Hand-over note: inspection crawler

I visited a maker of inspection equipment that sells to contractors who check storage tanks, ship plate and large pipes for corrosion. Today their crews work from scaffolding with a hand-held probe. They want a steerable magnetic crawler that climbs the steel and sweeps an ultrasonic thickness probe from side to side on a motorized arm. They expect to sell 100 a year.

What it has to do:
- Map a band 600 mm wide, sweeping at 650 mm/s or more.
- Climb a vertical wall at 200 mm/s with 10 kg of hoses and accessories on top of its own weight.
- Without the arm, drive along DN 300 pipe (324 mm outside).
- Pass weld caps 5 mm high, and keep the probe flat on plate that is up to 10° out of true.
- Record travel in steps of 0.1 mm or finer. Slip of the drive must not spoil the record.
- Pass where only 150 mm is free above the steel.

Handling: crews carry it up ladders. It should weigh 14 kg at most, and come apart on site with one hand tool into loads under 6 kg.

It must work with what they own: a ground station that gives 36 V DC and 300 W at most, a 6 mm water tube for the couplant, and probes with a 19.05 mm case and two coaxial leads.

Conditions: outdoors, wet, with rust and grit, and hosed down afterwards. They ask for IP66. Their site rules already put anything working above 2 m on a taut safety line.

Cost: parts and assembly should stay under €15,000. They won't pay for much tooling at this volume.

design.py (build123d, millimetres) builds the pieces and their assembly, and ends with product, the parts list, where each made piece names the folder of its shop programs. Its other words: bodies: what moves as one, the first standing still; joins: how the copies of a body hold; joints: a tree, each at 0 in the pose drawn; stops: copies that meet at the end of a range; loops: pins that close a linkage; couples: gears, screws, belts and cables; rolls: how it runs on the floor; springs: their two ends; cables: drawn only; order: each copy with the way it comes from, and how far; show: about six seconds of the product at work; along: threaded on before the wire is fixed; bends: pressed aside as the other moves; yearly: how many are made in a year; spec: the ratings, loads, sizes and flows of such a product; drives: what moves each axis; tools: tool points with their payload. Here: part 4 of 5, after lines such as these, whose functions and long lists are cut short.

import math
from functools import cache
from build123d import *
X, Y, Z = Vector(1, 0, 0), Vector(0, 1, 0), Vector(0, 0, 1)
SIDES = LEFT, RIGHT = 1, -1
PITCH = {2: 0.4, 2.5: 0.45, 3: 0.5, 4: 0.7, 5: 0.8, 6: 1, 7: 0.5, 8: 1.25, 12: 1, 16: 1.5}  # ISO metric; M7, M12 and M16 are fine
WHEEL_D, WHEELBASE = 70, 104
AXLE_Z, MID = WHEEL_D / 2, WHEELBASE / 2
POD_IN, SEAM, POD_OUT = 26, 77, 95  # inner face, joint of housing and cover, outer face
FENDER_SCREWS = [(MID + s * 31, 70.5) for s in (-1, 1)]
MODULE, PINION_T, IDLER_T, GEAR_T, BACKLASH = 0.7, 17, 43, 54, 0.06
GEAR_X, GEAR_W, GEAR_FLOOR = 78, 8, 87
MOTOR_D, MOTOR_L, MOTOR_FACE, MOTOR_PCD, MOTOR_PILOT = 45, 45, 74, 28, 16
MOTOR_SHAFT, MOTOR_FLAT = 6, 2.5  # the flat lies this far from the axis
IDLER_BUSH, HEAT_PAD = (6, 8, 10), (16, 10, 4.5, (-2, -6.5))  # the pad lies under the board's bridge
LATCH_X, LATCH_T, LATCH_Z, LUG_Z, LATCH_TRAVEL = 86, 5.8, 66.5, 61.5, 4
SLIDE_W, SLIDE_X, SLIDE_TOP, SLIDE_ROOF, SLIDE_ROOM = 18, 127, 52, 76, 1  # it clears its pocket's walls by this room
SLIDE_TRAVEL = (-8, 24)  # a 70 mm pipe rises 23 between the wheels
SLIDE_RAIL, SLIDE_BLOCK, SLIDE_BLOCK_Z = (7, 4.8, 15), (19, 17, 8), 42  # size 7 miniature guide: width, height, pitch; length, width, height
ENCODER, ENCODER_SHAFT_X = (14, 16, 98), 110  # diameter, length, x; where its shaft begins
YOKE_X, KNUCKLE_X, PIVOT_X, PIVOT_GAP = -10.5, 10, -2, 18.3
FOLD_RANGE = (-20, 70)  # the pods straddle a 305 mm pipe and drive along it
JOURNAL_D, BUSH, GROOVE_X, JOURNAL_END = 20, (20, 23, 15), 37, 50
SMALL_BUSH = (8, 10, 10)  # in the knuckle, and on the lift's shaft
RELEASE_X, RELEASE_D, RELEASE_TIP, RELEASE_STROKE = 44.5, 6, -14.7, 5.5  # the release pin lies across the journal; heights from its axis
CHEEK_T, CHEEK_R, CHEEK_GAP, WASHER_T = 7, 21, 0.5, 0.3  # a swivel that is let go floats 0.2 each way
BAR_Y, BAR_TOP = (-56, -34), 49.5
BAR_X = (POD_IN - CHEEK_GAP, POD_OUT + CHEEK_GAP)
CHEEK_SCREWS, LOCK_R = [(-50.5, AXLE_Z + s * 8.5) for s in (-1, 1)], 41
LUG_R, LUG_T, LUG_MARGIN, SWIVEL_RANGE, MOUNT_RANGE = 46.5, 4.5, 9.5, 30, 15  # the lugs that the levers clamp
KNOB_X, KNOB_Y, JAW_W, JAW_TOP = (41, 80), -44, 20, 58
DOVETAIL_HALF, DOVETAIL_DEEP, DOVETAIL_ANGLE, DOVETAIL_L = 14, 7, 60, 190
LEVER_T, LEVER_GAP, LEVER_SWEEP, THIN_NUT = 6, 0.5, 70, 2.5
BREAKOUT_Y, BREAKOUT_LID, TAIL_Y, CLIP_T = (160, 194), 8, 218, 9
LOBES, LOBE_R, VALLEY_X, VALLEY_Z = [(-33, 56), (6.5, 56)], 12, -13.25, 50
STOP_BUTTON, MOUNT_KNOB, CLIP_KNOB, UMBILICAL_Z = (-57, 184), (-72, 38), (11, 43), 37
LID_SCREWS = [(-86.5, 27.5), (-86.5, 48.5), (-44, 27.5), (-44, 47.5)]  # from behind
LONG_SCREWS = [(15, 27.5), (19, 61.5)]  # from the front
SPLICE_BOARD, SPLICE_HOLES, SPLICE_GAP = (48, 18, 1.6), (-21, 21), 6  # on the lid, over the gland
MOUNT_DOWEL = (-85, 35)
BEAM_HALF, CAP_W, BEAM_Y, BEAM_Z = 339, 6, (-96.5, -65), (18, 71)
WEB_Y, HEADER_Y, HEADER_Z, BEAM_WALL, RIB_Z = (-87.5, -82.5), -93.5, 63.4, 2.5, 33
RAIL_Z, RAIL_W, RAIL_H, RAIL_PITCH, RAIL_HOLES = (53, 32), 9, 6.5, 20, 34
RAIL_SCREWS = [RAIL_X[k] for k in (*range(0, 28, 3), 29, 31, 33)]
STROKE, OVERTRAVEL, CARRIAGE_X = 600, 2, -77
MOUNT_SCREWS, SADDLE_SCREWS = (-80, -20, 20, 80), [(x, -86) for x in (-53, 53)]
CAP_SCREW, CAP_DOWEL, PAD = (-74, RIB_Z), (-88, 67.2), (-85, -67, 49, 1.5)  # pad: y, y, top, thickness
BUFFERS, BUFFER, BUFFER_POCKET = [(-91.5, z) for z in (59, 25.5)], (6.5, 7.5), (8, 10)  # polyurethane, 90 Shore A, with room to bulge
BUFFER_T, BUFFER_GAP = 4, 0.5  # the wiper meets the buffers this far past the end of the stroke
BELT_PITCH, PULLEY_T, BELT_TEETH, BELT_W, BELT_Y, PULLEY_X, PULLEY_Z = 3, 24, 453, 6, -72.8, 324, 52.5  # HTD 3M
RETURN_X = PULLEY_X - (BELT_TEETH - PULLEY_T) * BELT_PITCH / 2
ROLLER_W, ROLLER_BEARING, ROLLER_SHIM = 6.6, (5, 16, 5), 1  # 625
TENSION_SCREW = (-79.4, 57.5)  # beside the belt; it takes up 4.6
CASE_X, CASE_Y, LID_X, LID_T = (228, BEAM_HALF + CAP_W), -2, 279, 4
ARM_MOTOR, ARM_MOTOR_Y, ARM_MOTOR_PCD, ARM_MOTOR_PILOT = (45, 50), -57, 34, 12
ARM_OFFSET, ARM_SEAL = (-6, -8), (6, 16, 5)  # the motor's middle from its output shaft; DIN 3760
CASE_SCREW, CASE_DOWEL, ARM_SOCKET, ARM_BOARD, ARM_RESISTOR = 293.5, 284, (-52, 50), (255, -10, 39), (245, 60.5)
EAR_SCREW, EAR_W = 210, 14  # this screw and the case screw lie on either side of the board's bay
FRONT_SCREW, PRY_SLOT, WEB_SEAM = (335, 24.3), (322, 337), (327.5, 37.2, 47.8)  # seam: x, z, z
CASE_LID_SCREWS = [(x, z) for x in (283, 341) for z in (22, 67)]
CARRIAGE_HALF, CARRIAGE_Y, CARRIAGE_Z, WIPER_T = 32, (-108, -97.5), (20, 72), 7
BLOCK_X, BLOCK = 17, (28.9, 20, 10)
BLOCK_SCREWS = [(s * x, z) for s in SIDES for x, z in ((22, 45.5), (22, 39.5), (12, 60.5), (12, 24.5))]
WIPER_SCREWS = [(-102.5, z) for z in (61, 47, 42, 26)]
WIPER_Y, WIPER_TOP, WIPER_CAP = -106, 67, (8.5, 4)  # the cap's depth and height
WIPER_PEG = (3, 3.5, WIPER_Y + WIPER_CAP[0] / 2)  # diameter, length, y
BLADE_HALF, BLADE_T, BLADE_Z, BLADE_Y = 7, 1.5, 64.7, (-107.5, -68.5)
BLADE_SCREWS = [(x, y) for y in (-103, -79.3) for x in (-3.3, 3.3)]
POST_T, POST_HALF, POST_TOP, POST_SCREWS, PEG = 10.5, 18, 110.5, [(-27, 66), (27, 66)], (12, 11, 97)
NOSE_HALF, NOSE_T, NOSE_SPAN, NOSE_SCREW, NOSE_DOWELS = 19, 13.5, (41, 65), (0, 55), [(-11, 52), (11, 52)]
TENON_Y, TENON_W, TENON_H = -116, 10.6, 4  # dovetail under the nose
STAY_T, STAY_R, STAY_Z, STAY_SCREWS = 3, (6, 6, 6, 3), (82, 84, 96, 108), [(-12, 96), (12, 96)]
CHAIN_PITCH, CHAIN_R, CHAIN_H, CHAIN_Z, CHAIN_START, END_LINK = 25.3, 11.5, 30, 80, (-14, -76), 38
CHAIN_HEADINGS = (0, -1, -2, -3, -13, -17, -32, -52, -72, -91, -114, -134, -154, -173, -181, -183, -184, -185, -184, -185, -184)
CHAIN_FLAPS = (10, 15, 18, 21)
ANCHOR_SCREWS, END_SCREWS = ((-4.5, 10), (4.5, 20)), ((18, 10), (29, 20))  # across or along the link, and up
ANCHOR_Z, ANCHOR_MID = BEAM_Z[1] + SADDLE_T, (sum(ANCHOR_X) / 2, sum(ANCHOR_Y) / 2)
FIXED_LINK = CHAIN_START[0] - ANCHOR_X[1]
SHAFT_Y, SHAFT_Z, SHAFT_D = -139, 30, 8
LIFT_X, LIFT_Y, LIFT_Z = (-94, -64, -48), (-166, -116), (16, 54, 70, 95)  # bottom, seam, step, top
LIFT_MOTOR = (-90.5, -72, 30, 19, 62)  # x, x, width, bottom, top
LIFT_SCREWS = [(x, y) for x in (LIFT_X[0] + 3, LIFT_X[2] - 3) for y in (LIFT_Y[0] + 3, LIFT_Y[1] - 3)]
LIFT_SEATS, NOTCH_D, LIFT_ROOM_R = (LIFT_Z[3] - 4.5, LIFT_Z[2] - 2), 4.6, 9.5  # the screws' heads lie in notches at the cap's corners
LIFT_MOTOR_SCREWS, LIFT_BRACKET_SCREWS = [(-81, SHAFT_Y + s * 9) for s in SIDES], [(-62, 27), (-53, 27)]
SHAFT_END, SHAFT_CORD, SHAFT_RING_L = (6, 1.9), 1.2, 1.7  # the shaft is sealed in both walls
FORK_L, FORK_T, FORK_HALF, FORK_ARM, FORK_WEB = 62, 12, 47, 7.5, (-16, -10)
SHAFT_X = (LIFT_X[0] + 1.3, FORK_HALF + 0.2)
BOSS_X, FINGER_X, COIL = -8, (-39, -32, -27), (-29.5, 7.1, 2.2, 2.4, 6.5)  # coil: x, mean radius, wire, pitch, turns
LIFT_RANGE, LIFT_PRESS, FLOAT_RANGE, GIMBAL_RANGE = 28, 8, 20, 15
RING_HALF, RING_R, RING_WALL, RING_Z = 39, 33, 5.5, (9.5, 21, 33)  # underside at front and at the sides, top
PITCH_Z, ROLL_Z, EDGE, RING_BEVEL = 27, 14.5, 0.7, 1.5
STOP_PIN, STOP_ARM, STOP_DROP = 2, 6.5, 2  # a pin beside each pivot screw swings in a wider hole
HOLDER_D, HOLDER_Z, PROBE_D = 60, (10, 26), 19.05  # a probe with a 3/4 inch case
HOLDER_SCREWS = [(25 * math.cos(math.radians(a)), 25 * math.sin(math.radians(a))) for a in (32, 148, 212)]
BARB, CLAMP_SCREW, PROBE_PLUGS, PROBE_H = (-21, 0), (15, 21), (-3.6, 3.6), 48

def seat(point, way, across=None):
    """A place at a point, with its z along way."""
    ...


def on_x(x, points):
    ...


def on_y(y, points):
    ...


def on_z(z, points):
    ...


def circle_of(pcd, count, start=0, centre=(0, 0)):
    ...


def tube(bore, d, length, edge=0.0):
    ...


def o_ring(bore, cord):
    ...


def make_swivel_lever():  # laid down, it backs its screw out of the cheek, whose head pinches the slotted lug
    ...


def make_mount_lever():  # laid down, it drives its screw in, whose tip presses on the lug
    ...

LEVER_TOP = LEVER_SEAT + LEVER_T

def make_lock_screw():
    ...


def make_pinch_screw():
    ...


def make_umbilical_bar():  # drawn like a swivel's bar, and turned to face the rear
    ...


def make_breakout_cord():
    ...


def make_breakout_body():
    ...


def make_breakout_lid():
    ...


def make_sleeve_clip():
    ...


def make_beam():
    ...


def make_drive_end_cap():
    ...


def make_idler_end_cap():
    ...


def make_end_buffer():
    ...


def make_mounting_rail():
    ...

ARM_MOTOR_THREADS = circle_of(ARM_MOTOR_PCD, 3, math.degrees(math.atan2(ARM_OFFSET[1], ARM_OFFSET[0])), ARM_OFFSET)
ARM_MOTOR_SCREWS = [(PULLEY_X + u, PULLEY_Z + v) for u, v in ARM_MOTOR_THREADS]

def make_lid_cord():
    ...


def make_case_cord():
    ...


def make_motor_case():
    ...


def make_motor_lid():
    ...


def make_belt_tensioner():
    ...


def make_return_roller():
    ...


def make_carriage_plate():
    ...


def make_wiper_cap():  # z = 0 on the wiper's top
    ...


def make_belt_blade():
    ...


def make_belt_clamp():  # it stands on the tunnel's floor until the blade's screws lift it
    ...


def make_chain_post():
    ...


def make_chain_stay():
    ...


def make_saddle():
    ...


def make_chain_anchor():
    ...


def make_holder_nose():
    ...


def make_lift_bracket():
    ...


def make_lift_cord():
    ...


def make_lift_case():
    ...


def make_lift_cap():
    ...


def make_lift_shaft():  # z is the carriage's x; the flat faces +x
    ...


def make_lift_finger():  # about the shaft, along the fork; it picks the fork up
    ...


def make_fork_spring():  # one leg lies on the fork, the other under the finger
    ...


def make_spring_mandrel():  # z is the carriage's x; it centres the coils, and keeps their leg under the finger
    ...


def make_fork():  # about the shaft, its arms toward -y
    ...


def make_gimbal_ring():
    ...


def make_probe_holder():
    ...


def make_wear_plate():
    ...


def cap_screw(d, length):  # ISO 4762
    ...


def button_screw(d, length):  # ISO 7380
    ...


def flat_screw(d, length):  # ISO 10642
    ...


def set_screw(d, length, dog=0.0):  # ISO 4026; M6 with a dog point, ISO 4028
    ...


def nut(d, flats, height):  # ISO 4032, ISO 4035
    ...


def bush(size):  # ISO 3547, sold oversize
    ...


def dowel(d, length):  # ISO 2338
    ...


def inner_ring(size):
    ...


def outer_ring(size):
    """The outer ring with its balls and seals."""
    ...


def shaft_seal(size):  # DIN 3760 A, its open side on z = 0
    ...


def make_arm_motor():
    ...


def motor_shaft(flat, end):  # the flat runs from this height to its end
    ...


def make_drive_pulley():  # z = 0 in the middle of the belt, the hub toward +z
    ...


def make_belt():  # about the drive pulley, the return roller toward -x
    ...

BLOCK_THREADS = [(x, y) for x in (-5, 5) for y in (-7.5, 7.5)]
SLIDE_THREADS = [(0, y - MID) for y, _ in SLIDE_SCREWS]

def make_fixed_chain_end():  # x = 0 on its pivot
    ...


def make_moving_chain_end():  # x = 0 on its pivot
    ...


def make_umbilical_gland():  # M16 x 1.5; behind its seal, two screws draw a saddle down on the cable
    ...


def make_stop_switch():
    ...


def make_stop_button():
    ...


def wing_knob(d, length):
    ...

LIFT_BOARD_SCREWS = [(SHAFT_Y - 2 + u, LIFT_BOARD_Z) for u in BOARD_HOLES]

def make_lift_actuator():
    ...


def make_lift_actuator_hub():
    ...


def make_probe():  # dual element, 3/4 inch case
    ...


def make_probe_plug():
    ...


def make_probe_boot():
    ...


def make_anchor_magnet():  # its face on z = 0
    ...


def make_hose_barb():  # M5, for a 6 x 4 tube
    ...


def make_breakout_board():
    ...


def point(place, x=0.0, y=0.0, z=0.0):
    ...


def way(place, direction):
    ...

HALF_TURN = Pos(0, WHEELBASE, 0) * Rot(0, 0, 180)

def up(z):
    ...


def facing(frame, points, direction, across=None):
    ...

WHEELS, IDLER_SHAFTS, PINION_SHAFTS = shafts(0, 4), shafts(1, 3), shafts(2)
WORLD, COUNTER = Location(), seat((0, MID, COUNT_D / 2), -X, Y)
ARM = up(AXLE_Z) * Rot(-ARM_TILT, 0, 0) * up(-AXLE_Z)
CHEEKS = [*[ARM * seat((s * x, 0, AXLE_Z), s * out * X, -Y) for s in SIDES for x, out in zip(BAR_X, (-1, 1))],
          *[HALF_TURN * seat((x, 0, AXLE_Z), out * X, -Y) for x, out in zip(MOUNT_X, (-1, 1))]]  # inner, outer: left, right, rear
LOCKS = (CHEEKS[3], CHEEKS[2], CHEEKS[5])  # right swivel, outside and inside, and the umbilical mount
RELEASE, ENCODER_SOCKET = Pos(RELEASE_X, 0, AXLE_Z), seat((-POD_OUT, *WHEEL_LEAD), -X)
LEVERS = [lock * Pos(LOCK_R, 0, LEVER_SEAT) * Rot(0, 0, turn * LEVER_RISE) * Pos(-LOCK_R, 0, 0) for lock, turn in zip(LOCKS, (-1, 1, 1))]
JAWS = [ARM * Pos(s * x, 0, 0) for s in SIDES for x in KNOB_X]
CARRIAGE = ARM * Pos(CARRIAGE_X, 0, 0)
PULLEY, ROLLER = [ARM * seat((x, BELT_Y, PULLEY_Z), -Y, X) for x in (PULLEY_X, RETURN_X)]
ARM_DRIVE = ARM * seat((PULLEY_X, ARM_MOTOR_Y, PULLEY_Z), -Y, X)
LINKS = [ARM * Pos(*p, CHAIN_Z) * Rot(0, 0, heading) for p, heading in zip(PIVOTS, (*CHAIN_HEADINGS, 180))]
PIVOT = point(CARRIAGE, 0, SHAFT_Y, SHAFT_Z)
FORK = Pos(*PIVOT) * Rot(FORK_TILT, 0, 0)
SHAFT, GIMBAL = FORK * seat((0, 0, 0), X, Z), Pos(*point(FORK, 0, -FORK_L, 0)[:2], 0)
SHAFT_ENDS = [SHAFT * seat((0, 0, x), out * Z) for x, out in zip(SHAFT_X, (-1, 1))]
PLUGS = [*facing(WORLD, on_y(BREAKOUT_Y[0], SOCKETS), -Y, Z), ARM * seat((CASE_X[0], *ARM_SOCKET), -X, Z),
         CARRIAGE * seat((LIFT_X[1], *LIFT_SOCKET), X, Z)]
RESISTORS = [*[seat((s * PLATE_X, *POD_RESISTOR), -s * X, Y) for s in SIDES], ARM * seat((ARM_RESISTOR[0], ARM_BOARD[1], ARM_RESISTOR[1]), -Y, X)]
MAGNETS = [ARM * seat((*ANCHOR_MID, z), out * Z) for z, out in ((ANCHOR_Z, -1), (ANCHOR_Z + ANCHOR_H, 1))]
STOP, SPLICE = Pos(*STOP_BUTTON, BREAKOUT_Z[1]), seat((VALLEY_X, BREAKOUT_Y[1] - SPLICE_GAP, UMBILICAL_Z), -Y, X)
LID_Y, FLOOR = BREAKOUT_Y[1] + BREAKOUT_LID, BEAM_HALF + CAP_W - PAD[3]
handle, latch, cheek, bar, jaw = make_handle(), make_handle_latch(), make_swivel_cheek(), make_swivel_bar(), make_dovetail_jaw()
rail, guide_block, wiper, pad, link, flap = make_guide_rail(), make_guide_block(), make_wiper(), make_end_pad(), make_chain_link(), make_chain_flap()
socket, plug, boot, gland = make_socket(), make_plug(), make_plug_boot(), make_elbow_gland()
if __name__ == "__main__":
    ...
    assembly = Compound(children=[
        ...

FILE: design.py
        *[p * Pos(-y, z - AXLE_Z, CHEEK_T - 4.2) * cap_screw(4, 12) for p in CHEEKS for y, z in CHEEK_SCREWS],  # Cheek screw
        *[ARM * Pos(s * sum(BAR_X) / 2, 0, 0) * bar for s in SIDES],  # Swivel bar
        *[p * jaw for p in JAWS],  # Dovetail jaw
        *[p * Pos(0, KNOB_Y, JAW_TOP) * wing_knob(6, 16) for p in JAWS],  # Jaw knob
        LOCKS[0] * Pos(LOCK_R, 0, 0) * make_pinch_screw(),  # Pinch screw
        *[p * Pos(LOCK_R, 0, 0) * make_lock_screw() for p in LOCKS[1:]],  # Lock screw
        LEVERS[0] * make_swivel_lever(),  # Swivel lever
        *[p * make_mount_lever() for p in LEVERS[1:]],  # Mount lever
        *[p * Pos(LOCK_R, 0, LEVER_TOP) * nut(4, 7, 2.2) for p in LOCKS],  # Lever nut
        HALF_TURN * make_umbilical_bar(),  # Umbilical bar
        seat((MOUNT_DOWEL[0], BREAKOUT_Y[0] - 7, MOUNT_DOWEL[1]), Y) * dowel(4, 12),  # Mount dowel
        Location() * make_breakout_body(),  # Breakout body
        Location() * make_breakout_cord(),  # Breakout O-ring
        Location() * make_breakout_lid(),  # Breakout lid
        *[p * flat_screw(3, 16) for p in facing(WORLD, on_y(LID_Y, LID_SCREWS), Y)],  # Breakout screw
        *[p * cap_screw(3, 40) for p in facing(WORLD, on_y(BREAKOUT_Y[0], LONG_SCREWS), -Y)],  # Long breakout screw
        SPLICE * make_breakout_board(),  # Breakout board
        *[SPLICE * Pos(u, 0, -SPLICE_GAP) * tube(2.7, 5, SPLICE_GAP) for u in SPLICE_HOLES],  # Breakout board spacer
        *[SPLICE * Pos(u, 0, SPLICE_BOARD[2]) * cap_screw(2.5, 12) for u in SPLICE_HOLES],  # Breakout board screw
        seat((MOUNT_KNOB[0], LID_Y, MOUNT_KNOB[1]), Y, X) * wing_knob(5, 50),  # Mount knob
        seat((VALLEY_X, LID_Y, UMBILICAL_Z), Y) * make_umbilical_gland(),  # Umbilical gland
        Location() * make_sleeve_clip(),  # Sleeve clip
        seat((CLIP_KNOB[0], TAIL_Y + CLIP_T, CLIP_KNOB[1]), Y, Z) * wing_knob(5, 20),  # Clip knob
        STOP * make_stop_switch(),  # Stop switch
        STOP * make_stop_button(),  # Stop button
        *[p * socket for p in PLUGS],  # Socket
        *[p * plug for p in PLUGS],  # Plug
        *[p * boot for p in PLUGS],  # Plug boot
        ARM * make_beam(),  # Beam
        ARM * make_mounting_rail(),  # Mounting rail
        *[ARM * seat((x, BAR_Y[0] - 4.5, RIB_Z), Y) * cap_screw(4, 12) for x in MOUNT_SCREWS],  # Mounting screw
        *[ARM * seat((0, WEB_Y[0], z), -Y, X) * rail for z in RAIL_Z],  # Guide rail
        *[ARM * seat((x, WEB_Y[0] - 3, z), -Y) * cap_screw(3, 8) for z in RAIL_Z for x in RAIL_SCREWS],  # Rail screw
        *[CARRIAGE * seat((s * BLOCK_X, WEB_Y[0], z), -Y, X) * guide_block for z in RAIL_Z for s in SIDES],  # Guide block
        ARM * Pos(BEAM_HALF, 0, 0) * make_drive_end_cap(),  # Drive end cap
        ARM * Pos(-BEAM_HALF, 0, 0) * make_idler_end_cap(),  # Idler end cap
        *[ARM * seat((s * (BEAM_HALF + BUFFER_GAP), *at), s * X, Y) * make_end_buffer() for s in SIDES for at in BUFFERS],  # End buffer
        *[ARM * seat((s * FLOOR, *CAP_SCREW), s * X) * flat_screw(4, 12) for s in SIDES],  # End cap screw
        *[ARM * seat((s * (BEAM_HALF - 5), *CAP_DOWEL), s * X) * dowel(3, 8) for s in SIDES],  # End cap dowel
        *[ARM * seat((s * FLOOR, (PAD[0] + PAD[1]) / 2, (PAD[2] + BEAM_Z[0]) / 2), s * X, Y) * pad for s in SIDES],  # End pad
        ARM * make_motor_case(),  # Motor case
        ARM * make_case_cord(),  # Case O-ring
        ARM * make_lid_cord(),  # Lid O-ring
        ARM * seat((CASE_DOWEL, BEAM_Y[1] - 6, RIB_Z), Y) * dowel(4, 12),  # Case dowel
        *[ARM * seat((x, ARM_MOTOR_Y, RIB_Z), Y) * cap_screw(4, 16) for x in (CASE_SCREW, EAR_SCREW)],  # Case screw
        ARM * seat((FRONT_SCREW[0], WEB_Y[0] + 2, FRONT_SCREW[1]), -Y) * cap_screw(3, 30),  # Front case screw
        ARM * make_motor_lid(),  # Motor lid
        *[p * flat_screw(3, 10) for p in facing(ARM, on_y(CASE_Y + LID_T, CASE_LID_SCREWS), Y)],  # Motor lid screw
        ARM_DRIVE * make_arm_motor(),  # Raster motor
        ARM_DRIVE * motor_shaft(10, ARM_MOTOR_Y - WEB_Y[1] - 0.8),  # Raster motor shaft
        ARM_DRIVE * up(ARM_MOTOR_Y - BEAM_Y[1] - ARM_SEAL[2] - 0.5) * shaft_seal(ARM_SEAL),  # Raster shaft seal
        *[p * flat_screw(3, 12) for p in facing(ARM, on_y(BEAM_Y[1], ARM_MOTOR_SCREWS), -Y)],  # Raster motor screw
        PULLEY * make_drive_pulley(),  # Drive pulley
        PULLEY * seat((MOTOR_FLAT + 4, 0, 6.8), X) * set_screw(3, 4),  # Pulley screw
        PULLEY * make_belt(),  # Belt
        ARM * make_belt_tensioner(),  # Belt tensioner
        ARM * seat((-BEAM_HALF - CAP_W, *TENSION_SCREW), -X) * flat_screw(3, 16),  # Tension screw
        ARM * seat((RETURN_X, WEB_Y[1] + 0.5, PULLEY_Z), Y) * dowel(5, 14),  # Roller pin
        ROLLER * up(-ROLLER_W / 2) * make_return_roller(),  # Return roller
        ROLLER * up(-ROLLER_BEARING[2] / 2) * outer_ring(ROLLER_BEARING),  # Roller bearing
        ROLLER * up(-ROLLER_BEARING[2] / 2) * inner_ring(ROLLER_BEARING),  # Roller bearing ring
        *[ROLLER * up(s * (ROLLER_BEARING[2] + ROLLER_SHIM) / 2 - ROLLER_SHIM / 2) * tube(5.1, 8, ROLLER_SHIM) for s in SIDES],  # Roller spacer
        CARRIAGE * make_carriage_plate(),  # Carriage plate
        *[p * cap_screw(3, 8) for p in facing(CARRIAGE, on_y(CARRIAGE_Y[0] + 5, BLOCK_SCREWS), -Y)],  # Block screw
        *[CARRIAGE * Pos(s * (CARRIAGE_HALF + WIPER_T / 2), 0, 0) * wiper for s in SIDES],  # Wiper
        *[CARRIAGE * Pos(s * (CARRIAGE_HALF + WIPER_T / 2), WIPER_PEG[2], WIPER_TOP) * make_wiper_cap() for s in SIDES],  # Wiper cap
        *[p * cap_screw(2, 10) for s in SIDES for p in facing(CARRIAGE, on_x(s * (CARRIAGE_HALF + WIPER_T), WIPER_SCREWS), s * X)],  # Wiper screw
        CARRIAGE * up(BLADE_Z) * make_belt_blade(),  # Belt blade
        CARRIAGE * make_belt_clamp(),  # Belt clamp
        *[CARRIAGE * Pos(*at, BLADE_Z + BLADE_T) * button_screw(3, 6) for at in BLADE_SCREWS],  # Blade screw
        CARRIAGE * make_chain_post(),  # Chain post
        *[p * cap_screw(4, 12) for p in facing(CARRIAGE, on_y(CARRIAGE_Y[0] - 5, POST_SCREWS), -Y)],  # Post screw
        CARRIAGE * make_chain_stay(),  # Chain stay
        *[p * button_screw(3, 6) for p in facing(CARRIAGE, on_y(CARRIAGE_Y[0], STAY_SCREWS), Y)],  # Stay screw
        ARM * make_saddle(),  # Saddle
        *[ARM * Pos(*at, ANCHOR_Z - 1) * flat_screw(3, 8) for at in SADDLE_SCREWS],  # Saddle screw
        ARM * make_chain_anchor(),  # Chain anchor
        *[p * make_anchor_magnet() for p in MAGNETS],  # Anchor magnet
        *[p * flat_screw(3, 8) for p in MAGNETS],  # Magnet screw
        *[p * up(-4.5 - 2.4) * nut(3, 5.5, 2.4) for p in MAGNETS],  # Magnet nut
        LINKS[0] * make_fixed_chain_end(),  # Fixed chain end
        *[p * link for p in LINKS[:-1]],  # Chain link
        *[LINKS[k - 1] * flap for k in CHAIN_FLAPS],  # Chain flap
        LINKS[-1] * make_moving_chain_end(),  # Moving chain end
        *[LINKS[0] * seat((2.5 - FIXED_LINK, -dy, dz), X) * button_screw(5, 8) for dy, dz in ANCHOR_SCREWS],  # Anchor screw
        *[LINKS[-1] * seat((dx, 2.5 - CHAIN_R, dz), Y) * button_screw(5, 8) for dx, dz in END_SCREWS],  # Chain end screw
        *[LINKS[-1] * seat((dx, -CHAIN_R - STAY_T, dz), -Y, Z) * nut(5, 8, THIN_NUT) for dx, dz in END_SCREWS],  # Chain end nut
        CARRIAGE * make_holder_nose(),  # Holder nose
        *[p * dowel(3, 12) for p in facing(CARRIAGE, on_y(CARRIAGE_Y[0] + 6.5, NOSE_DOWELS), -Y)],  # Nose dowel
        CARRIAGE * seat((NOSE_SCREW[0], CARRIAGE_Y[0] - NOSE_T + 2.5, NOSE_SCREW[1]), -Y) * cap_screw(4, 20),  # Nose screw
        CARRIAGE * make_lift_bracket(),  # Lift bracket
        CARRIAGE * seat((0, TENON_Y, NOSE_SPAN[0] - TENON_H - 12), -Z) * set_screw(5, 12),  # Bracket lock screw
        *[p * flat_screw(3, 12) for p in facing(CARRIAGE, on_y(CARRIAGE_Y[0] - 0.5, LIFT_BRACKET_SCREWS), Y)],  # Bracket screw
        CARRIAGE * make_lift_case(),  # Lift case
        CARRIAGE * make_lift_cap(),  # Lift cap
        CARRIAGE * make_lift_cord(),  # Lift O-ring
        *[CARRIAGE * Pos(x, y, LIFT_SEATS[0]) * cap_screw(2, 40) for x, y in LIFT_SCREWS[:2]],  # Long lift screw
        *[CARRIAGE * Pos(x, y, LIFT_SEATS[1]) * cap_screw(2, 20) for x, y in LIFT_SCREWS[2:]],  # Short lift screw
        CARRIAGE * make_lift_actuator(),  # Lift actuator
        SHAFT * up(LIFT_MOTOR[0]) * make_lift_actuator_hub(),  # Lift actuator hub
        *[p * flat_screw(3, 8) for p in facing(CARRIAGE, on_z(LIFT_Z[0], LIFT_MOTOR_SCREWS), -Z)],  # Actuator screw
        *[SHAFT * up(x) * bush(SMALL_BUSH) for x in (LIFT_X[2] - SMALL_BUSH[2], BOSS_X, FORK_HALF - FORK_ARM - 0.3 - SMALL_BUSH[2])],  # Lift bush
        SHAFT * make_lift_shaft(),  # Lift shaft
        SHAFT * up(LIFT_X[2] - SMALL_BUSH[2] - SHAFT_RING_L / 2) * o_ring(SHAFT_D - 0.2, SHAFT_CORD),  # Shaft O-ring
        SHAFT * up(SHAFT_X[0] + SHAFT_END[1] - SHAFT_CORD / 2) * o_ring(SHAFT_END[0] - 0.2, SHAFT_CORD),  # Shaft end O-ring
        *[p * tube(3.2, 12, 1) for p in SHAFT_ENDS],  # Shaft washer
        *[p * up(1) * button_screw(3, 8) for p in SHAFT_ENDS],  # Shaft screw
        FORK * make_lift_finger(),  # Lift finger
        FORK * Pos(sum(FINGER_X[:2]) / 2, 0, -7) * dowel(3, 14),  # Finger pin
        FORK * make_fork_spring(),  # Fork spring
        SHAFT * make_spring_mandrel(),  # Spring mandrel
        FORK * make_fork(),  # Fork
        *[FORK * seat((s * (FORK_HALF - 0.5), -FORK_L, 0), s * X) * set_screw(6, 10, 3) for s in SIDES],  # Pitch screw
        *[FORK * seat((s * (FORK_HALF - 0.3), STOP_ARM - FORK_L, -STOP_DROP), -s * X) * dowel(STOP_PIN, 10) for s in SIDES],  # Pitch stop pin
        GIMBAL * make_gimbal_ring(),  # Gimbal ring
        *[GIMBAL * seat((0, s * (RING_HALF - 0.3), ROLL_Z), s * Y) * set_screw(6, 12, 3) for s in SIDES],  # Roll screw
        *[GIMBAL * seat((0, s * (RING_HALF - 0.5), ROLL_Z + STOP_ARM), -s * Y) * dowel(STOP_PIN, 12) for s in SIDES],  # Roll stop pin
        GIMBAL * make_probe_holder(),  # Probe holder
        GIMBAL * make_wear_plate(),  # Wear plate
        *[GIMBAL * Pos(*at, HOLDER_Z[1]) * cap_screw(3, 22) for at in HOLDER_SCREWS],  # Wear plate screw
        GIMBAL * seat((CLAMP_SCREW[0], -7, CLAMP_SCREW[1]), -Y) * cap_screw(3, 16),  # Probe clamp screw
        GIMBAL * Pos(*BARB, HOLDER_Z[1]) * make_hose_barb(),  # Hose barb
        GIMBAL * make_probe(),  # Probe
        *[GIMBAL * Pos(x, 0, PROBE_H) * make_probe_plug() for x in PROBE_PLUGS],  # Probe plug
        GIMBAL * Pos(PROBE_PLUGS[0], 0, PROBE_H) * make_probe_boot(),  # Red boot
        GIMBAL * Pos(PROBE_PLUGS[1], 0, PROBE_H) * make_probe_boot(),  # Black boot
    ])


# ---------------------------------------------------------------- product
def of(name, first=1, last=0):
    """The names of copies first to last."""
    return [f"{name}-{k}" for k in range(first, (last or first) + 1)]


def share(k, *counts):
    """The k-th set, from 0, of several pieces: each a name, or a name and how many a set has."""
    pairs = [(c, 1) if isinstance(c, str) else c for c in counts]
    return [copy for name, n in pairs for copy in of(name, k * n + 1, (k + 1) * n)]


def made(material, finish, *names):
    return {name: {"folder": name.lower().replace(" ", "_"), "material": material, "finish": finish} for name in names}


def standard(size, *names, finish="stainless steel"):
    return {name: {"bought": size, "finish": finish} for name in names}


def unit(title, material, finish, grams, *threads):
    return {"bought": title, "material": material, "finish": finish, "grams": grams, **({"threads": list(threads)} if threads else {})}


def thread(d, start, direction, length, male=False):
    return {"male": male, "d": d, "pitch": PITCH[d], "from": list(start), "to": list(Vector(start) + direction * length)}


AL, STAINLESS, GEAR_STEEL = "aluminium 6061-T6", "stainless steel 303", "case-hardening steel 16MnCr5"
GREY, SATIN, BLACK = "#d2d3d0 paint", "nickel", "#232427 plastic"
DRIVE_MOTOR = "flat brushless servo gearmotor 36 V 60 W, 45 mm, spur gearbox 23:1, 2 N m, with Hall sensors and encoder"
RASTER_MOTOR = "flat brushless servo gearmotor 36 V 70 W, 45 mm, spur gearbox 7:1, 0.75 N m, with Hall sensors and encoder"
LIFT_ACTUATOR = "rotary actuator 36 V 5 W, 16 mm brushless motor, self-locking worm gearbox, hollow shaft 8 mm, 2 N m at 2 rpm, with Hall sensors and absolute encoder"
GUIDE = "profile rail and carriages miniature 9, standard, 677 long, 1.86 kN"
SLIDE_GUIDE = "profile rail and carriage miniature 7, short, stainless, with end wipers, 51 long, 0.93 kN"
CONNECTOR, CHAIN = "push-pull connector size 1, 8 poles, 5 A, keyed, IP66", "cable chain 25 mm pitch, 23 x 31, with flaps and end links"
COUNTER_ENCODER, STOP_SWITCH = "sealed incremental encoder 14 mm, 3.3 V, 256 lines, 4 mm shaft", "stop push button 12 mm, normally closed, 36 V 2 A, IP67"
SMALL_CONNECTOR = "push-pull connector size 00, 4 poles, keyed, IP68"
PROBE = "ultrasonic dual element probe 5 MHz, 3/4 inch case, with coaxial plugs"

PIECES = {
    **made(AL, GREY, "Right housing", "Left housing", "Right gear cover", "Left gear cover", "Left fender", "Right fender",
           "Swivel cheek", "Swivel bar", "Umbilical bar", "Breakout body", "Breakout lid"),
    **made("aluminium 7075-T6", GREY, "Handle"),  # its thin shoe pulls a pod's two magnet wheels off the steel
    **made(AL, "aluminium", "Motor plate", "Wheel hub", "Mounting rail", "Drive end cap", "Idler end cap", "Motor case", "Motor lid", "Belt tensioner",
           "Return roller", "Belt clamp", "Lift case", "Lift cap", "Probe holder", "Wiper cap"),
    **made(AL, SATIN, "Carriage plate", "Chain post", "Chain anchor", "Lift bracket", "Fork", "Gimbal ring", "Dovetail jaw"),
    **made(AL, "#2a2b2e paint", "Swivel lever", "Mount lever"),
    **made(AL, "#b3202a paint", "Encoder slide"),
    **made("aluminium 6063-T6", "aluminium", "Beam"),
    **made(STAINLESS, "stainless steel", "Axle", "Wheel cap", "Measuring wheel", "Pivot yoke", "Pivot knuckle", "Release plug", "Lift shaft", "Lift finger",
           "Lock screw", "Pinch screw"),
    **made("stainless steel 420", "stainless steel", "Release pin", "Idler pin", "Pivot pin", "Seal sleeve"),
    **made("stainless steel 304", "stainless steel", "Guard band", "Belt blade", "Chain stay", "Latch spring", "Slide spring", "Release spring"),
    **made("spring steel", "zinc steel", "Fork spring"),
    **made(GEAR_STEEL, "steel", "Axle gear", "Idler gear", "Pinion"),
    **made("mild steel S235", "blackened steel", "Inner pole disc", "Outer pole disc", "Saddle"),  # zinc with a black passivate
    **made("brass C360", "brass", "Sleeve clip"),
    **made("phosphor bronze", "phosphor bronze", "Handle latch"),
    **made(AL, "#6f6650 paint", "Holder nose"),
    **made("acetal (POM)", BLACK, "Wiper", "Wear plate", "Spring mandrel", "Thrust washer"),
    **made("rubber NBR", "#44454b rubber", "End pad"),
    **made("rubber PU", "#b4b6b8 rubber", "End buffer"),
    **made("FR4", "green plastic", "Servo board", "Breakout board"),
    **standard("ISO4762 M2x6", "Slide screw"),
    **standard("ISO4762 M2x8", "Slide rail screw"),
    **standard("ISO4762 M2x10", "Wiper screw"),
    **standard("ISO4762 M2x20", "Short lift screw"),
    **standard("ISO4762 M2x40", "Long lift screw"),
    **standard("ISO4762 M2.5x10", "Board screw"),
    **standard("ISO4762 M2.5x12", "Breakout board screw"),
    **standard("ISO4762 M3x5", "Blanking screw"),
    **standard("ISO4762 M3x8", "Rail screw", "Block screw"),
    **standard("ISO4762 M3x16", "Probe clamp screw"),
    **standard("ISO4762 M3x22", "Wear plate screw"),
    **standard("ISO4762 M3x30", "Front case screw"),
    **standard("ISO4762 M3x40", "Long breakout screw"),
    **standard("ISO4762 M4x12", "Cheek screw", "Mounting screw", "Post screw"),
    **standard("ISO4762 M4x16", "Case screw"),
    **standard("ISO4762 M4x20", "Cover screw", "Nose screw"),
    **standard("ISO4762 M4x60", "Fender screw"),
    **standard("ISO4762 M5x10", "Accessory stud"),
    **standard("ISO10642 M2x8", "Wheel cap screw"),
    **standard("ISO10642 M3x8", "Drive motor screw", "Saddle screw", "Magnet screw", "Actuator screw"),
    **standard("ISO10642 M3x10", "Motor lid screw"),
    **standard("ISO10642 M3x12", "Bracket screw", "Raster motor screw"),
    **standard("ISO10642 M3x16", "Breakout screw", "Tension screw"),
    **standard("ISO10642 M3x30", "Spring guide screw"),
    **standard("ISO10642 M4x12", "End cap screw"),
    **standard("ISO10642 M5x16", "Wheel screw", "Yoke screw"),
    **standard("ISO7380 M3x6", "Blade screw", "Stay screw"),
    **standard("ISO7380 M3x8", "Shaft screw", "Resistor screw"),
    **standard("ISO7380 M3x12", "Plate screw"),
    **standard("ISO7380 M5x8", "Anchor screw", "Chain end screw"),
    **standard("ISO4026 M3x4", "Pulley screw"),
    **standard("ISO4026 M3x8", "Measuring wheel screw"),
    **standard("ISO4026 M5x12", "Bracket lock screw"),
    **standard("ISO4026 M5x16", "Bayonet screw"),
    **standard("ISO4032 M3", "Magnet nut"),
    **standard("ISO4035 M4", "Lever nut"),
    **standard("ISO4035 M5", "Chain end nut"),
    **standard("ISO2338 2x10", "Pitch stop pin"),
    **standard("ISO2338 2x12", "Roll stop pin"),
    **standard("ISO2338 3x8", "Slide pin", "End cap dowel", "Cover dowel"),
    **standard("ISO2338 3x12", "Nose dowel"),
    **standard("ISO2338 3x14", "Finger pin"),
    **standard("ISO2338 4x12", "Mount dowel", "Case dowel"),
    **standard("ISO2338 5x14", "Roller pin"),
    **standard("BEARING 6800", "Inner bearing", "Inner bearing ring"),
    **standard("BEARING 6902", "Outer bearing", "Outer bearing ring"),
    **standard("BEARING 625", "Roller bearing", "Roller bearing ring"),
    "Pitch screw": unit("set screw with dog point ISO 4028 M6 x 10", "stainless steel 304", "stainless steel", 1.6, thread(6, (0, 0, 0), -Z, 7, True)),
    "Roll screw": unit("set screw with dog point ISO 4028 M6 x 12", "stainless steel 304", "stainless steel", 2, thread(6, (0, 0, 0), -Z, 9, True)),
    **{name: unit(f"O-ring {size} FKM", "rubber FKM", "black rubber", grams) for name, size, grams in (
        ("Sealing cord", "120 x 1.5", 1.3), ("Case O-ring", "65 x 1.5", 0.7), ("Breakout O-ring", "80 x 1", 0.4), ("Lid O-ring", "56 x 1", 0.3),
        ("Lift O-ring", "49 x 1", 0.2), ("Screw O-ring", "4 x 1", 0.02), ("Shaft O-ring", "7.8 x 1.2", 0.06), ("Shaft end O-ring", "5.8 x 1.2", 0.05))},
    "Encoder socket": unit(SMALL_CONNECTOR, "brass C360", SATIN, 2, thread(7, (0, 0, 0), -Z, 7, True)),
    "Encoder plug": unit(SMALL_CONNECTOR, "brass C360", SATIN, 3),
    "Heat pad": unit("self-adhesive thermal gap pad 16 x 10 x 4.5, 6 W/mK", "silicone", "#8a8d93 rubber", 2),
    "Brake resistor": unit("thick-film power resistor 15 ohm 50 W, TO-220, insulated back", "alumina and epoxy", BLACK, 2),
    "Wave washer": {**unit("wave spring washer 16.2 x 18.8 x 0.2 for a 19 mm bearing, 1.2 high when free", "spring steel", "blackened steel", 0.1), "flexible": True},
    "Axle seal": unit("rotary shaft seal 15 x 26 x 7, type DC, two sprung lips back to back, FKM", "rubber FKM", "black rubber", 5),
    "Raster shaft seal": unit("rotary shaft seal 6 x 16 x 5, type A, FKM", "rubber FKM", "black rubber", 1.5),
    "Gear key": unit("parallel key DIN6885 A 4 x 4 x 8", "steel C45", "steel", 0.9),
    "Wheel key": unit("parallel key DIN6885 A 4 x 4 x 28", "stainless steel 316", "stainless steel", 3.4),
    **{name: unit("wrapped composite bush {} x {} x {}".format(*size), "bronze strip with PTFE lining", "phosphor bronze", grams) for name, size, grams in (
        ("Idler bush", IDLER_BUSH, 1.7), ("Pivot bush", BUSH, 12), ("Knuckle bush", SMALL_BUSH, 2.1), ("Lift bush", SMALL_BUSH, 2.1))},
    "Board spacer": unit("spacer sleeve 2.7 x 5 x 4", "aluminium 6061-T6", "aluminium", 0.2),
    "Breakout board spacer": unit("spacer sleeve 2.7 x 5 x 6", "aluminium 6061-T6", "aluminium", 0.2),
    "Stud spacer": unit("spacer sleeve 5.3 x 7 x 4", "stainless steel 304", "stainless steel", 0.5),
    "Roller spacer": unit("shim washer 5 x 8 x 1", "stainless steel 304", "stainless steel", 0.2),
    "Shaft washer": unit("large washer 3.2 x 12 x 1", "stainless steel 304", "stainless steel", 0.8),
    "Wheel magnet": unit("ring magnet NdFeB N42SH 66 x 44 x 22, axial, 150 C", "NdFeB", "nickel", 314),
    "Anchor magnet": unit("countersunk ring magnet NdFeB N52 19 x 3", "NdFeB", "nickel", 6),
    "Drive motor": unit(DRIVE_MOTOR, "steel", "blackened steel", 335, *[thread(3, p, -Z, 6) for p in on_z(0, circle_of(MOTOR_PCD, 4, 45))]),
    "Drive motor shaft": unit(DRIVE_MOTOR, "steel", "steel", 5),
    "Raster motor": unit(RASTER_MOTOR, "steel", "blackened steel", 365, *[thread(3, p, -Z, 6) for p in on_z(0, ARM_MOTOR_THREADS)]),
    "Raster motor shaft": unit(RASTER_MOTOR, "steel", "steel", 7),
    "Lift actuator": unit(LIFT_ACTUATOR, "zinc", "zinc", 130, *[thread(3, p, Z, 6) for p in on_z(LIFT_MOTOR[3], LIFT_MOTOR_SCREWS)],
                          *[thread(2.5, p, -X, 6) for p in on_x(LIFT_MOTOR[1], LIFT_BOARD_SCREWS)]),
    "Lift actuator hub": unit(LIFT_ACTUATOR, "steel", "steel", 11),
    "Encoder": unit(COUNTER_ENCODER, "stainless steel 304", "stainless steel", 9),
    "Encoder shaft": unit(COUNTER_ENCODER, "stainless steel 304", "stainless steel", 1),
    "Drive pulley": unit("timing pulley round-tooth 3 mm, 24 teeth, 6 wide, D-bore 6", "aluminium 6061-T6", "aluminium", 11, thread(3, (7, 0, 6.8), -X, 4)),
    "Belt": {**unit("timing belt round-tooth 3 mm, 6 wide, welded endless, 1359 long, 453 teeth, steel cords", "TPU", "black rubber", 19), "flexible": True},
    "Guide rail": unit(GUIDE, "stainless steel 420", SATIN, 255),
    "Guide block": unit(GUIDE, "stainless steel 420", "ground steel", 16, *[thread(3, p, -Z, 3) for p in on_z(BLOCK[2], BLOCK_THREADS)]),
    "Slide rail": unit(SLIDE_GUIDE, "stainless steel 420", "ground steel", 11),
    "Slide block": unit(SLIDE_GUIDE, "stainless steel 420", "ground steel", 7, *[thread(2, p, -Z, 2.5) for p in on_z(SLIDE_BLOCK[2], SLIDE_THREADS)]),
    "Chain link": unit(CHAIN, "PA6-GF30", BLACK, 6),
    "Chain flap": unit(CHAIN, "PA6-GF30", BLACK, 0.6),
    "Fixed chain end": unit(CHAIN, "PA6-GF30", BLACK, 5),
    "Moving chain end": unit(CHAIN, "PA6-GF30", BLACK, 9),
    "Socket": unit(CONNECTOR, "brass C360", SATIN, 9, thread(12, (0, 0, 0), -Z, 10, True)),
    "Plug": unit(CONNECTOR, "brass C360", SATIN, 16),
    "Plug boot": unit(CONNECTOR, "TPU", "black rubber", 1),
    "Elbow gland": unit("elbow cable gland M8, IP68", "brass C360", BLACK, 8, thread(8, (0, 0, 0), -Z, 7, True)),
    "Umbilical gland": unit("cable gland M16 x 1.5 with strain relief saddle clamp, IP68", "brass C360", "nickel", 34, thread(16, (0, 0, 0), -Z, BREAKOUT_LID, True)),
    "Stop switch": unit(STOP_SWITCH, "PA6", BLACK, 6, thread(12, (0, 0, 0), -Z, 8, True)),
    "Stop button": unit(STOP_SWITCH, "PA6", "#e0243a plastic", 1.5),
    "Jaw knob": unit("wing knob M6 x 16", "PA6-GF30", BLACK, 9, thread(6, (0, 0, 0), -Z, 16, True)),
    "Mount knob": unit("wing knob M5 x 50", "PA6-GF30", BLACK, 12, thread(5, (0, 0, -25), -Z, 25, True)),
    "Clip knob": unit("wing knob M5 x 20", "PA6-GF30", BLACK, 8, thread(5, (0, 0, 0), -Z, 20, True)),
    "Hose barb": unit("hose barb M5 for 6 x 4 tube", "stainless steel 316", "stainless steel", 3, thread(5, (0, 0, 0), -Z, 5, True)),
    "Probe": unit(PROBE, "stainless steel 304", SATIN, 60),
    "Probe plug": unit(PROBE, "brass C360", "gold", 2),
    "Red boot": unit(PROBE, "TPU", "#d8202a plastic", 0.4),
    "Black boot": unit(PROBE, "TPU", BLACK, 0.4),
}
CORNERS = ("left front", "left rear", "right rear", "right front")
POD_SET = ("Sealing cord", ("Screw O-ring", 6), "Motor plate", ("Plate screw", 4), ("Cover screw", 4), ("Cover dowel", 2), "Drive motor", ("Drive motor screw", 4), ("Idler pin", 2),
           ("Wave washer", 2), ("Inner bearing", 2), ("Outer bearing", 2), ("Axle seal", 2), "Elbow gland", ("Fender screw", 2), "Stud spacer", "Accessory stud", "Handle", "Latch spring")
WHEEL_SET = ("Axle", "Seal sleeve", "Axle gear", "Gear key", "Inner bearing ring", "Outer bearing ring", "Wheel key", "Inner pole disc", "Wheel hub", "Wheel magnet",
             "Guard band", "Outer pole disc", "Wheel cap", "Wheel screw", ("Wheel cap screw", 6))
BOARD_SET, PLUG_SET = ("Servo board", ("Board spacer", 2), ("Board screw", 2), "Heat pad"), ("Socket", "Plug", "Plug boot")
BRAKE_SET = ("Brake resistor", "Resistor screw")
CHEEK_SET, CLAMP_SET = (("Swivel cheek", 2), ("Thrust washer", 2), ("Cheek screw", 4)), ("Swivel bar", ("Dovetail jaw", 2), ("Jaw knob", 2))
LINK_COUNT = len(CHAIN_HEADINGS)

BODIES = {
    "right pod": of("Right housing"),
    "knuckle": share(0, "Pivot knuckle", ("Knuckle bush", 2), "Release spring", "Release plug"),
    "release pin": of("Release pin"),
    "left pod": share(0, "Left housing", "Left gear cover", "Left fender", "Pivot bush", "Bayonet screw", "Blanking screw", *POD_SET, *BOARD_SET, *BRAKE_SET),
    **{f"{corner} wheel": share(k, *WHEEL_SET) for k, corner in enumerate(CORNERS)},
    **{f"{corner} idler": share(k, "Idler gear", "Idler bush") for k, corner in enumerate(CORNERS)},
    **{f"{side} pinion": share(k, "Pinion", "Drive motor shaft") for k, side in enumerate(("left", "right"))},
    **{f"{side} latch": share(k, "Handle latch") for k, side in enumerate(("left", "right"))},
    "encoder slide": share(0, "Encoder slide", "Slide block", ("Slide screw", 2), "Encoder"),
    "measuring wheel": share(0, "Measuring wheel", "Measuring wheel screw", "Encoder shaft"),
    "left swivel": share(0, *CHEEK_SET, *CLAMP_SET),
    "right swivel": share(1, *CHEEK_SET, *CLAMP_SET) + share(0, "Pinch screw", "Swivel lever", "Lock screw", "Mount lever", ("Lever nut", 2)),
    "breakout": share(2, *CHEEK_SET) + share(1, "Lock screw", "Mount lever") + of("Lever nut", 3)
    + share(0, "Umbilical bar", "Mount dowel", "Breakout body", "Breakout O-ring", "Breakout lid", ("Breakout screw", 4), ("Long breakout screw", 2),
            "Breakout board", ("Breakout board spacer", 2), ("Breakout board screw", 2),
            "Mount knob", "Umbilical gland", "Sleeve clip", "Clip knob", "Stop switch", *[(name, 4) for name in PLUG_SET]),
    "stop button": of("Stop button"),
    "arm": share(0, "Beam", "Mounting rail", ("Mounting screw", 4), ("Guide rail", 2), ("Rail screw", 2 * len(RAIL_SCREWS)), "Drive end cap", "Idler end cap",
                 ("End cap screw", 2), ("End cap dowel", 2), ("End buffer", 4), ("End pad", 2), "Motor case", "Case O-ring", "Case dowel", ("Case screw", 2), "Front case screw", "Lid O-ring", "Motor lid", ("Motor lid screw", 4),
                 "Raster motor", ("Raster motor screw", 3), "Raster shaft seal", "Belt", "Belt tensioner", "Tension screw", "Roller pin", "Roller bearing ring", ("Roller spacer", 2),
                 "Saddle", ("Saddle screw", 2), "Chain anchor", ("Anchor magnet", 2), ("Magnet screw", 2), ("Magnet nut", 2), "Fixed chain end", ("Anchor screw", 2))
    + of("Screw O-ring", 13) + of("Blanking screw", 2) + share(2, *BOARD_SET, *BRAKE_SET) + share(4, *PLUG_SET),
    "pulley": share(0, "Drive pulley", "Pulley screw", "Raster motor shaft"),

    "roller": share(0, "Return roller", "Roller bearing"),
    "carriage": share(0, "Carriage plate", ("Guide block", 4), ("Block screw", 8), ("Wiper", 2), ("Wiper cap", 2), ("Wiper screw", 8), "Belt blade", "Belt clamp", ("Blade screw", 4),
                      "Chain post", ("Post screw", 2), "Chain stay", ("Stay screw", 2), ("Chain end screw", 2), ("Chain end nut", 2), "Holder nose", ("Nose dowel", 2), "Nose screw", "Lift bracket",
                      "Bracket lock screw", ("Bracket screw", 2), "Lift case", "Lift O-ring", "Lift cap", ("Long lift screw", 2), ("Short lift screw", 2), "Lift actuator",
                      ("Actuator screw", 2), ("Lift bush", 3), "Shaft O-ring", "Shaft end O-ring") + share(3, *BOARD_SET) + share(5, *PLUG_SET),
    "lift shaft": share(0, "Lift shaft", "Lift actuator hub", ("Shaft washer", 2), ("Shaft screw", 2), "Lift finger", "Finger pin", "Fork spring", "Spring mandrel"),
    "fork": share(0, "Fork", ("Pitch screw", 2), ("Pitch stop pin", 2)),
    "gimbal ring": share(0, "Gimbal ring", ("Roll screw", 2), ("Roll stop pin", 2)),
    "probe": share(0, "Probe holder", "Wear plate", ("Wear plate screw", 3), "Probe clamp screw", "Hose barb", "Probe", ("Probe plug", 2), "Red boot", "Black boot"),
    **{f"link {k}": of("Chain link", k) + (of("Chain flap", CHAIN_FLAPS.index(k) + 1) if k in CHAIN_FLAPS else []) for k in range(1, LINK_COUNT + 1)},
    "chain end": of("Moving chain end"),
}


def joint(name, kind, on, moves, at, axis, span=None, **more):
    return {"name": name, "type": kind, "on": on, "moves": moves, "at": list(at), "axis": list(axis), **({"range": list(span)} if span else {}), **more}


ARM_OFF = {"arm slide": 460}  # the pods fold and twist once the arm is out of the jaws
SCAN = [s * STROKE / 2 - CARRIAGE_X for s in (-1, 1)]
RASTER = (SCAN[0] - OVERTRAVEL, SCAN[1] + OVERTRAVEL)
BENDS = [b - a for a, b in zip((0, *CHAIN_HEADINGS), (*CHAIN_HEADINGS, -180))]
WHEEL_JOINTS = ("left drive", "left rear wheel", "right rear wheel", "right drive")
JOINTS = [
    joint("pod pivot", "hinge", "right pod", "knuckle", (PIVOT_X, 0, AXLE_Z), Y, FOLD_RANGE, after=ARM_OFF, lifted=True, holds_by="load"),
    joint("release pin", "slide", "knuckle", "release pin", point(RELEASE), Z, (0, RELEASE_STROKE)),  # pressed from below with the 3 mm hex driver
    # 25 degrees each way in work; with the pin pressed it turns on to 90, where the pods pull apart
    joint("pod twist", "hinge", "knuckle", "left pod", (POD_IN, 0, AXLE_Z), X, (-90, 90), after={**ARM_OFF, "release pin": RELEASE_STROKE}, lifted=True, holds_by="load"),
    *[joint(name, "hinge", f"{corner.split()[0]} pod", f"{corner} wheel", point(p, z=GEAR_FLOOR), X) for name, corner, p in zip(WHEEL_JOINTS, CORNERS, WHEELS)],
    *[joint(f"{corner} idler", "hinge", f"{corner.split()[0]} pod", f"{corner} idler", point(p, z=GEAR_X + GEAR_W / 2), X) for corner, p in zip(CORNERS, IDLER_SHAFTS)],
    *[joint(f"{side} pinion", "hinge", f"{side} pod", f"{side} pinion", point(p, z=MOTOR_FACE), X) for side, p in zip(("left", "right"), PINION_SHAFTS)],
    *[joint(f"{side} latch", "slide", f"{side} pod", f"{side} latch", (s * LATCH_X, *FENDER_SCREWS[0]), Y, (-LATCH_TRAVEL, 0)) for side, s in zip(("left", "right"), SIDES)],
    joint("encoder slide", "slide", "right pod", "encoder slide", (SLIDE_RAIL[1] / 2 - SLIDE_X, MID, SLIDE_BLOCK_Z), Z, SLIDE_TRAVEL, lifted=True, holds_by="load"),
    joint("measuring wheel", "hinge", "encoder slide", "measuring wheel", point(COUNTER, z=ENCODER_SHAFT_X + 4), X),
    joint("left swivel", "hinge", "left pod", "left swivel", (POD_OUT, 0, AXLE_Z), X, (-57, SWIVEL_RANGE), after=ARM_OFF, lifted=True,
          holds_by=["Dovetail jaw-1", "Mounting rail-1"]),  # it has no lock: it hangs on the arm that it grips
    joint("right swivel", "hinge", "right pod", "right swivel", (-POD_OUT, 0, AXLE_Z), X, (-SWIVEL_RANGE, SWIVEL_RANGE), after=ARM_OFF, lifted=True,
          holds_by=["Pinch screw-1", "Right gear cover-1"]),
    joint("umbilical mount", "hinge", "right pod", "breakout", (-POD_OUT, WHEELBASE, AXLE_Z), X, (-MOUNT_RANGE, MOUNT_RANGE), lifted=True,
          holds_by=["Lock screw-2", "Right gear cover-1"]),
    joint("stop button", "slide", "breakout", "stop button", point(STOP), Z, (-2, 0), holds_by=["Stop button-1", "Stop switch-1"]),
    joint("arm slide", "slide", "right swivel", "arm", point(ARM, -sum(BAR_X) / 2, BAR_Y[0] - DOVETAIL_DEEP / 2, AXLE_Z), X, (0, ARM_OFF["arm slide"]), comes_out=True,
          holds_by=["Dovetail jaw-3", "Mounting rail-1"]),
    joint("raster", "slide", "arm", "carriage", point(CARRIAGE, 0, WEB_Y[0] - RAIL_H / 2, RAIL_Z[0]), X, RASTER),
    joint("pulley", "hinge", "arm", "pulley", point(ARM_DRIVE), way(PULLEY, Z)),
    joint("roller", "hinge", "arm", "roller", point(ROLLER), way(ROLLER, Z)),
    joint("lift", "hinge", "carriage", "lift shaft", PIVOT, X, (-LIFT_RANGE, LIFT_PRESS)),
    joint("fork float", "hinge", "lift shaft", "fork", PIVOT, X, (-FLOAT_RANGE, 0)),
    joint("gimbal pitch", "hinge", "fork", "gimbal ring", point(GIMBAL, z=PITCH_Z), X, (-GIMBAL_RANGE, GIMBAL_RANGE), lifted=True, holds_by="load"),
    joint("gimbal roll", "hinge", "gimbal ring", "probe", point(GIMBAL, z=ROLL_Z), Y, (-GIMBAL_RANGE, GIMBAL_RANGE), lifted=True, holds_by="load"),
    *[joint(f"chain {k + 1}", "hinge", f"link {k}" if k else "arm", f"link {k + 1}" if k < LINK_COUNT else "chain end", point(p, z=CHAIN_H / 2), way(p, Z),
            (-40 - bend, 15 - bend), limp=True) for k, (p, bend) in enumerate(zip(LINKS, BENDS))],
]
COUPLES = [
    *[{"follows": follows, "drive": drive, "ratio": round(-teeth[1] / teeth[0], 6), "between": between}
      for side, k, front, rear in (("left", 1, 1, 2), ("right", 2, 4, 3))
      for follows, drive, teeth, between in (
          (f"{side} front idler", f"{side} drive", (IDLER_T, GEAR_T), of("Idler gear", front) + of("Axle gear", front)),
          (f"{side} pinion", f"{side} front idler", (PINION_T, IDLER_T), of("Pinion", k) + of("Idler gear", front)),
          (f"{side} rear idler", f"{side} pinion", (IDLER_T, PINION_T), of("Idler gear", rear) + of("Pinion", k)),
          (f"{side} rear wheel", f"{side} rear idler", (GEAR_T, IDLER_T), of("Axle gear", rear) + of("Idler gear", rear)))],
    {"follows": "pulley", "drive": "raster", "ratio": -360 / (PULLEY_T * BELT_PITCH), "between": ["Drive pulley-1", "Belt clamp-1"], "belt": "Belt-1"},
    {"follows": "roller", "drive": "pulley", "between": ["Return roller-1", "Drive pulley-1"], "belt": "Belt-1"},
]
JOINS = [
    *[[*share(k, "Pinion", "Drive motor shaft"), "glue"] for k in range(2)],  # on the shaft's flat, with retaining compound
    *[[*share(k, "Idler gear", "Idler bush"), "press"] for k in range(4)],
    *[[*share(k, name), f"{CORNERS[k].split()[0].title()} gear cover-1", "press"] for k in range(4) for name in ("Idler pin", "Axle seal")],
    *[[*share(k, "Seal sleeve", "Axle"), "press"] for k in range(4)],
    ["Swivel lever-1", "Pinch screw-1", "press"], *[[*share(k, "Mount lever", "Lock screw"), "press"] for k in range(2)],  # on their knurls
    *[[*share(k, "Wiper cap", "Wiper"), "press"] for k in range(2)],
    *[[*share(k, "Guard band", "Wheel magnet"), "glue"] for k in range(4)],
    *[[*share(k, "Wheel magnet", "Inner pole disc"), "magnet"] for k in range(4)],
    *[[f"{a}-1", f"{b}-1", "press"] for a, b in (("Release plug", "Pivot knuckle"), ("Pivot bush", "Left housing"), ("Pivot pin", "Pivot yoke"), ("Slide pin", "Right fender"), ("Mount dowel", "Umbilical bar"),
                                                ("Case dowel", "Beam"), ("Raster shaft seal", "Motor case"), ("Roller pin", "Belt tensioner"),
                                                ("Roller bearing", "Return roller"), ("Lift bush", "Lift case"), ("Finger pin", "Lift finger"))],
    *[[copy, f"{side} housing-1", "press"] for k, side in enumerate(("Left", "Right")) for copy in share(k, ("Cover dowel", 2))],
    *[[copy, "Fork-1", "press"] for copy in of("Pitch stop pin", 1, 2)],
    *[[copy, "Gimbal ring-1", "press"] for copy in of("Roll stop pin", 1, 2)],
    *[[copy, "Beam-1", "press"] for copy in of("End cap dowel", 1, 2)],
    *[[copy, "Carriage plate-1", "press"] for copy in of("Nose dowel", 1, 2)],
    *[[copy, "Lift bracket-1", "press"] for copy in of("Lift bush", 2, 3)],
    *[[copy, "Pivot knuckle-1", "press"] for copy in of("Knuckle bush", 1, 2)],
    # Thread locker, on what turns, is left with play, or is tapped through a sealed wall
    *[[copy, f"{name}-1", "glue"] for name, copies in (
        ("Fork", of("Pitch screw", 1, 2)), ("Gimbal ring", of("Roll screw", 1, 2)), ("Left housing", of("Bayonet screw")),
        ("Lift shaft", of("Shaft screw", 1, 2)), ("Measuring wheel", of("Measuring wheel screw")),
        ("Motor case", of("Board screw", 5, 6) + of("Resistor screw", 3))) for copy in copies],
    *[[*share(k, "Wheel screw", "Axle"), "glue"] for k in range(4)],
    *[[copy, f"Outer pole disc-{k + 1}", "glue"] for k in range(4) for copy in share(k, ("Wheel cap screw", 6))],
    ["Raster motor-1", "Motor case-1", "glue"], ["Lift actuator-1", "Lift case-1", "glue"],  # bedded in flange sealant, which closes their screws' holes
    *[[f"Heat pad-{k}", wall, "glue"] for k, wall in enumerate(("Motor plate-1", "Motor plate-2", "Motor case-1", "Lift actuator-1"), 1)],
    ["Encoder-1", "Encoder slide-1", "glue"], ["End pad-1", "Drive end cap-1", "glue"], ["End pad-2", "Idler end cap-1", "glue"],
    *[[copy, cap, "glue"] for k, cap in enumerate(("Drive end cap-1", "Idler end cap-1")) for copy in share(k, ("End buffer", 2))],
    ["Anchor magnet-1", "Saddle-1", "magnet"], ["Probe-1", "Probe holder-1", "clamp"],
]


def put(copies, direction, travel=40, **more):
    return {"put": copies, "from": list(direction), "travel": travel, **more}


def start(copies):
    return {"put": copies}


def group(name, direction, travel, *steps, **more):
    return [{"group": name, "steps": list(steps)}, put([f"@{name}"], direction, travel, **more)]


def board_steps(k, direction):
    """The lift's worm gives no energy back, so its board has no resistor."""
    return [put(share(k, part), direction, 30) for part in (*BRAKE_SET * (k < len(RESISTORS)), BOARD_SET[3], BOARD_SET[1], BOARD_SET[0], BOARD_SET[2])]


def end_steps(k):
    """The buffers are glued into the cap before it closes the beam."""
    cap, out = ("Drive end cap", "Idler end cap")[k], SIDES[k] * X
    return [*group(cap.lower(), out, 40, start(of(cap)), put(share(k, ("End buffer", 2)), -out, 10)), put(share(k, "End cap screw"), out), put(share(k, "End pad"), out)]


def pod_steps(k):
    """The drive train is built in the gear cover, which then closes the housing."""
    side, out, ends = ("Left", "Right")[k], SIDES[k] * X, (2 * k, 2 * k + 1)
    train = [start(of(f"{side} gear cover")), put(share(k, ("Axle seal", 2)), -out), *[put(share(e, "Outer bearing", "Outer bearing ring"), -out) for e in ends],
             put(share(k, ("Idler pin", 2)), -out), put(share(k, ("Screw O-ring", 6)), -out, 10)]
    for e in ends:
        train += group(f"{CORNERS[e]} axle", -out, 80, start(share(e, "Axle")), put(share(e, "Seal sleeve"), out, 50),
                       put(share(e, "Gear key"), way(WHEELS[e], X), 10), put(share(e, "Axle gear"), out, 70))
    for e in ends:
        train += group(f"{CORNERS[e]} idler", -out, 30, start(share(e, "Idler gear")), put(share(e, "Idler bush"), out, 15))
    train += group(f"{side.lower()} motor plate", -out, 40, start(share(k, "Motor plate")), put(share(k, ("Wave washer", 2)), out, 10),
                   *[put(share(e, "Inner bearing", "Inner bearing ring"), out, 15) for e in ends],
                   put(share(k, "Drive motor", "Drive motor shaft"), -out, 30), put(share(k, ("Drive motor screw", 4)), out, 20), put(share(k, "Pinion"), out, 20))
    train += [put(share(k, ("Plate screw", 4)), -out, 20), *board_steps(k, -out)]
    train += [put(of("Encoder socket"), out, 15)] * (k == 1)
    return [start(of(f"{side} housing")), put(share(k, "Elbow gland"), -out, 20), put(share(k, ("Cover dowel", 2)), out, 10), put(share(k, "Sealing cord"), out, 10),
            *group(f"{side.lower()} drive train", out, 60, *train), put(share(k, ("Cover screw", 4)), out, 30)]


def swivel_steps(k, bar, direction):
    steps = []
    for c in (2 * k, 2 * k + 1):
        steps += [put(share(c, name), way(CHEEKS[c], Z), 45) for name in ("Thrust washer", "Swivel cheek")]
    steps += [put(of("Pinch screw"), X, 25)] * (k == 1) + [put(bar, direction)]
    return steps + [put(share(c, ("Cheek screw", 2)), way(CHEEKS[c], Z), 15) for c in (2 * k, 2 * k + 1)]
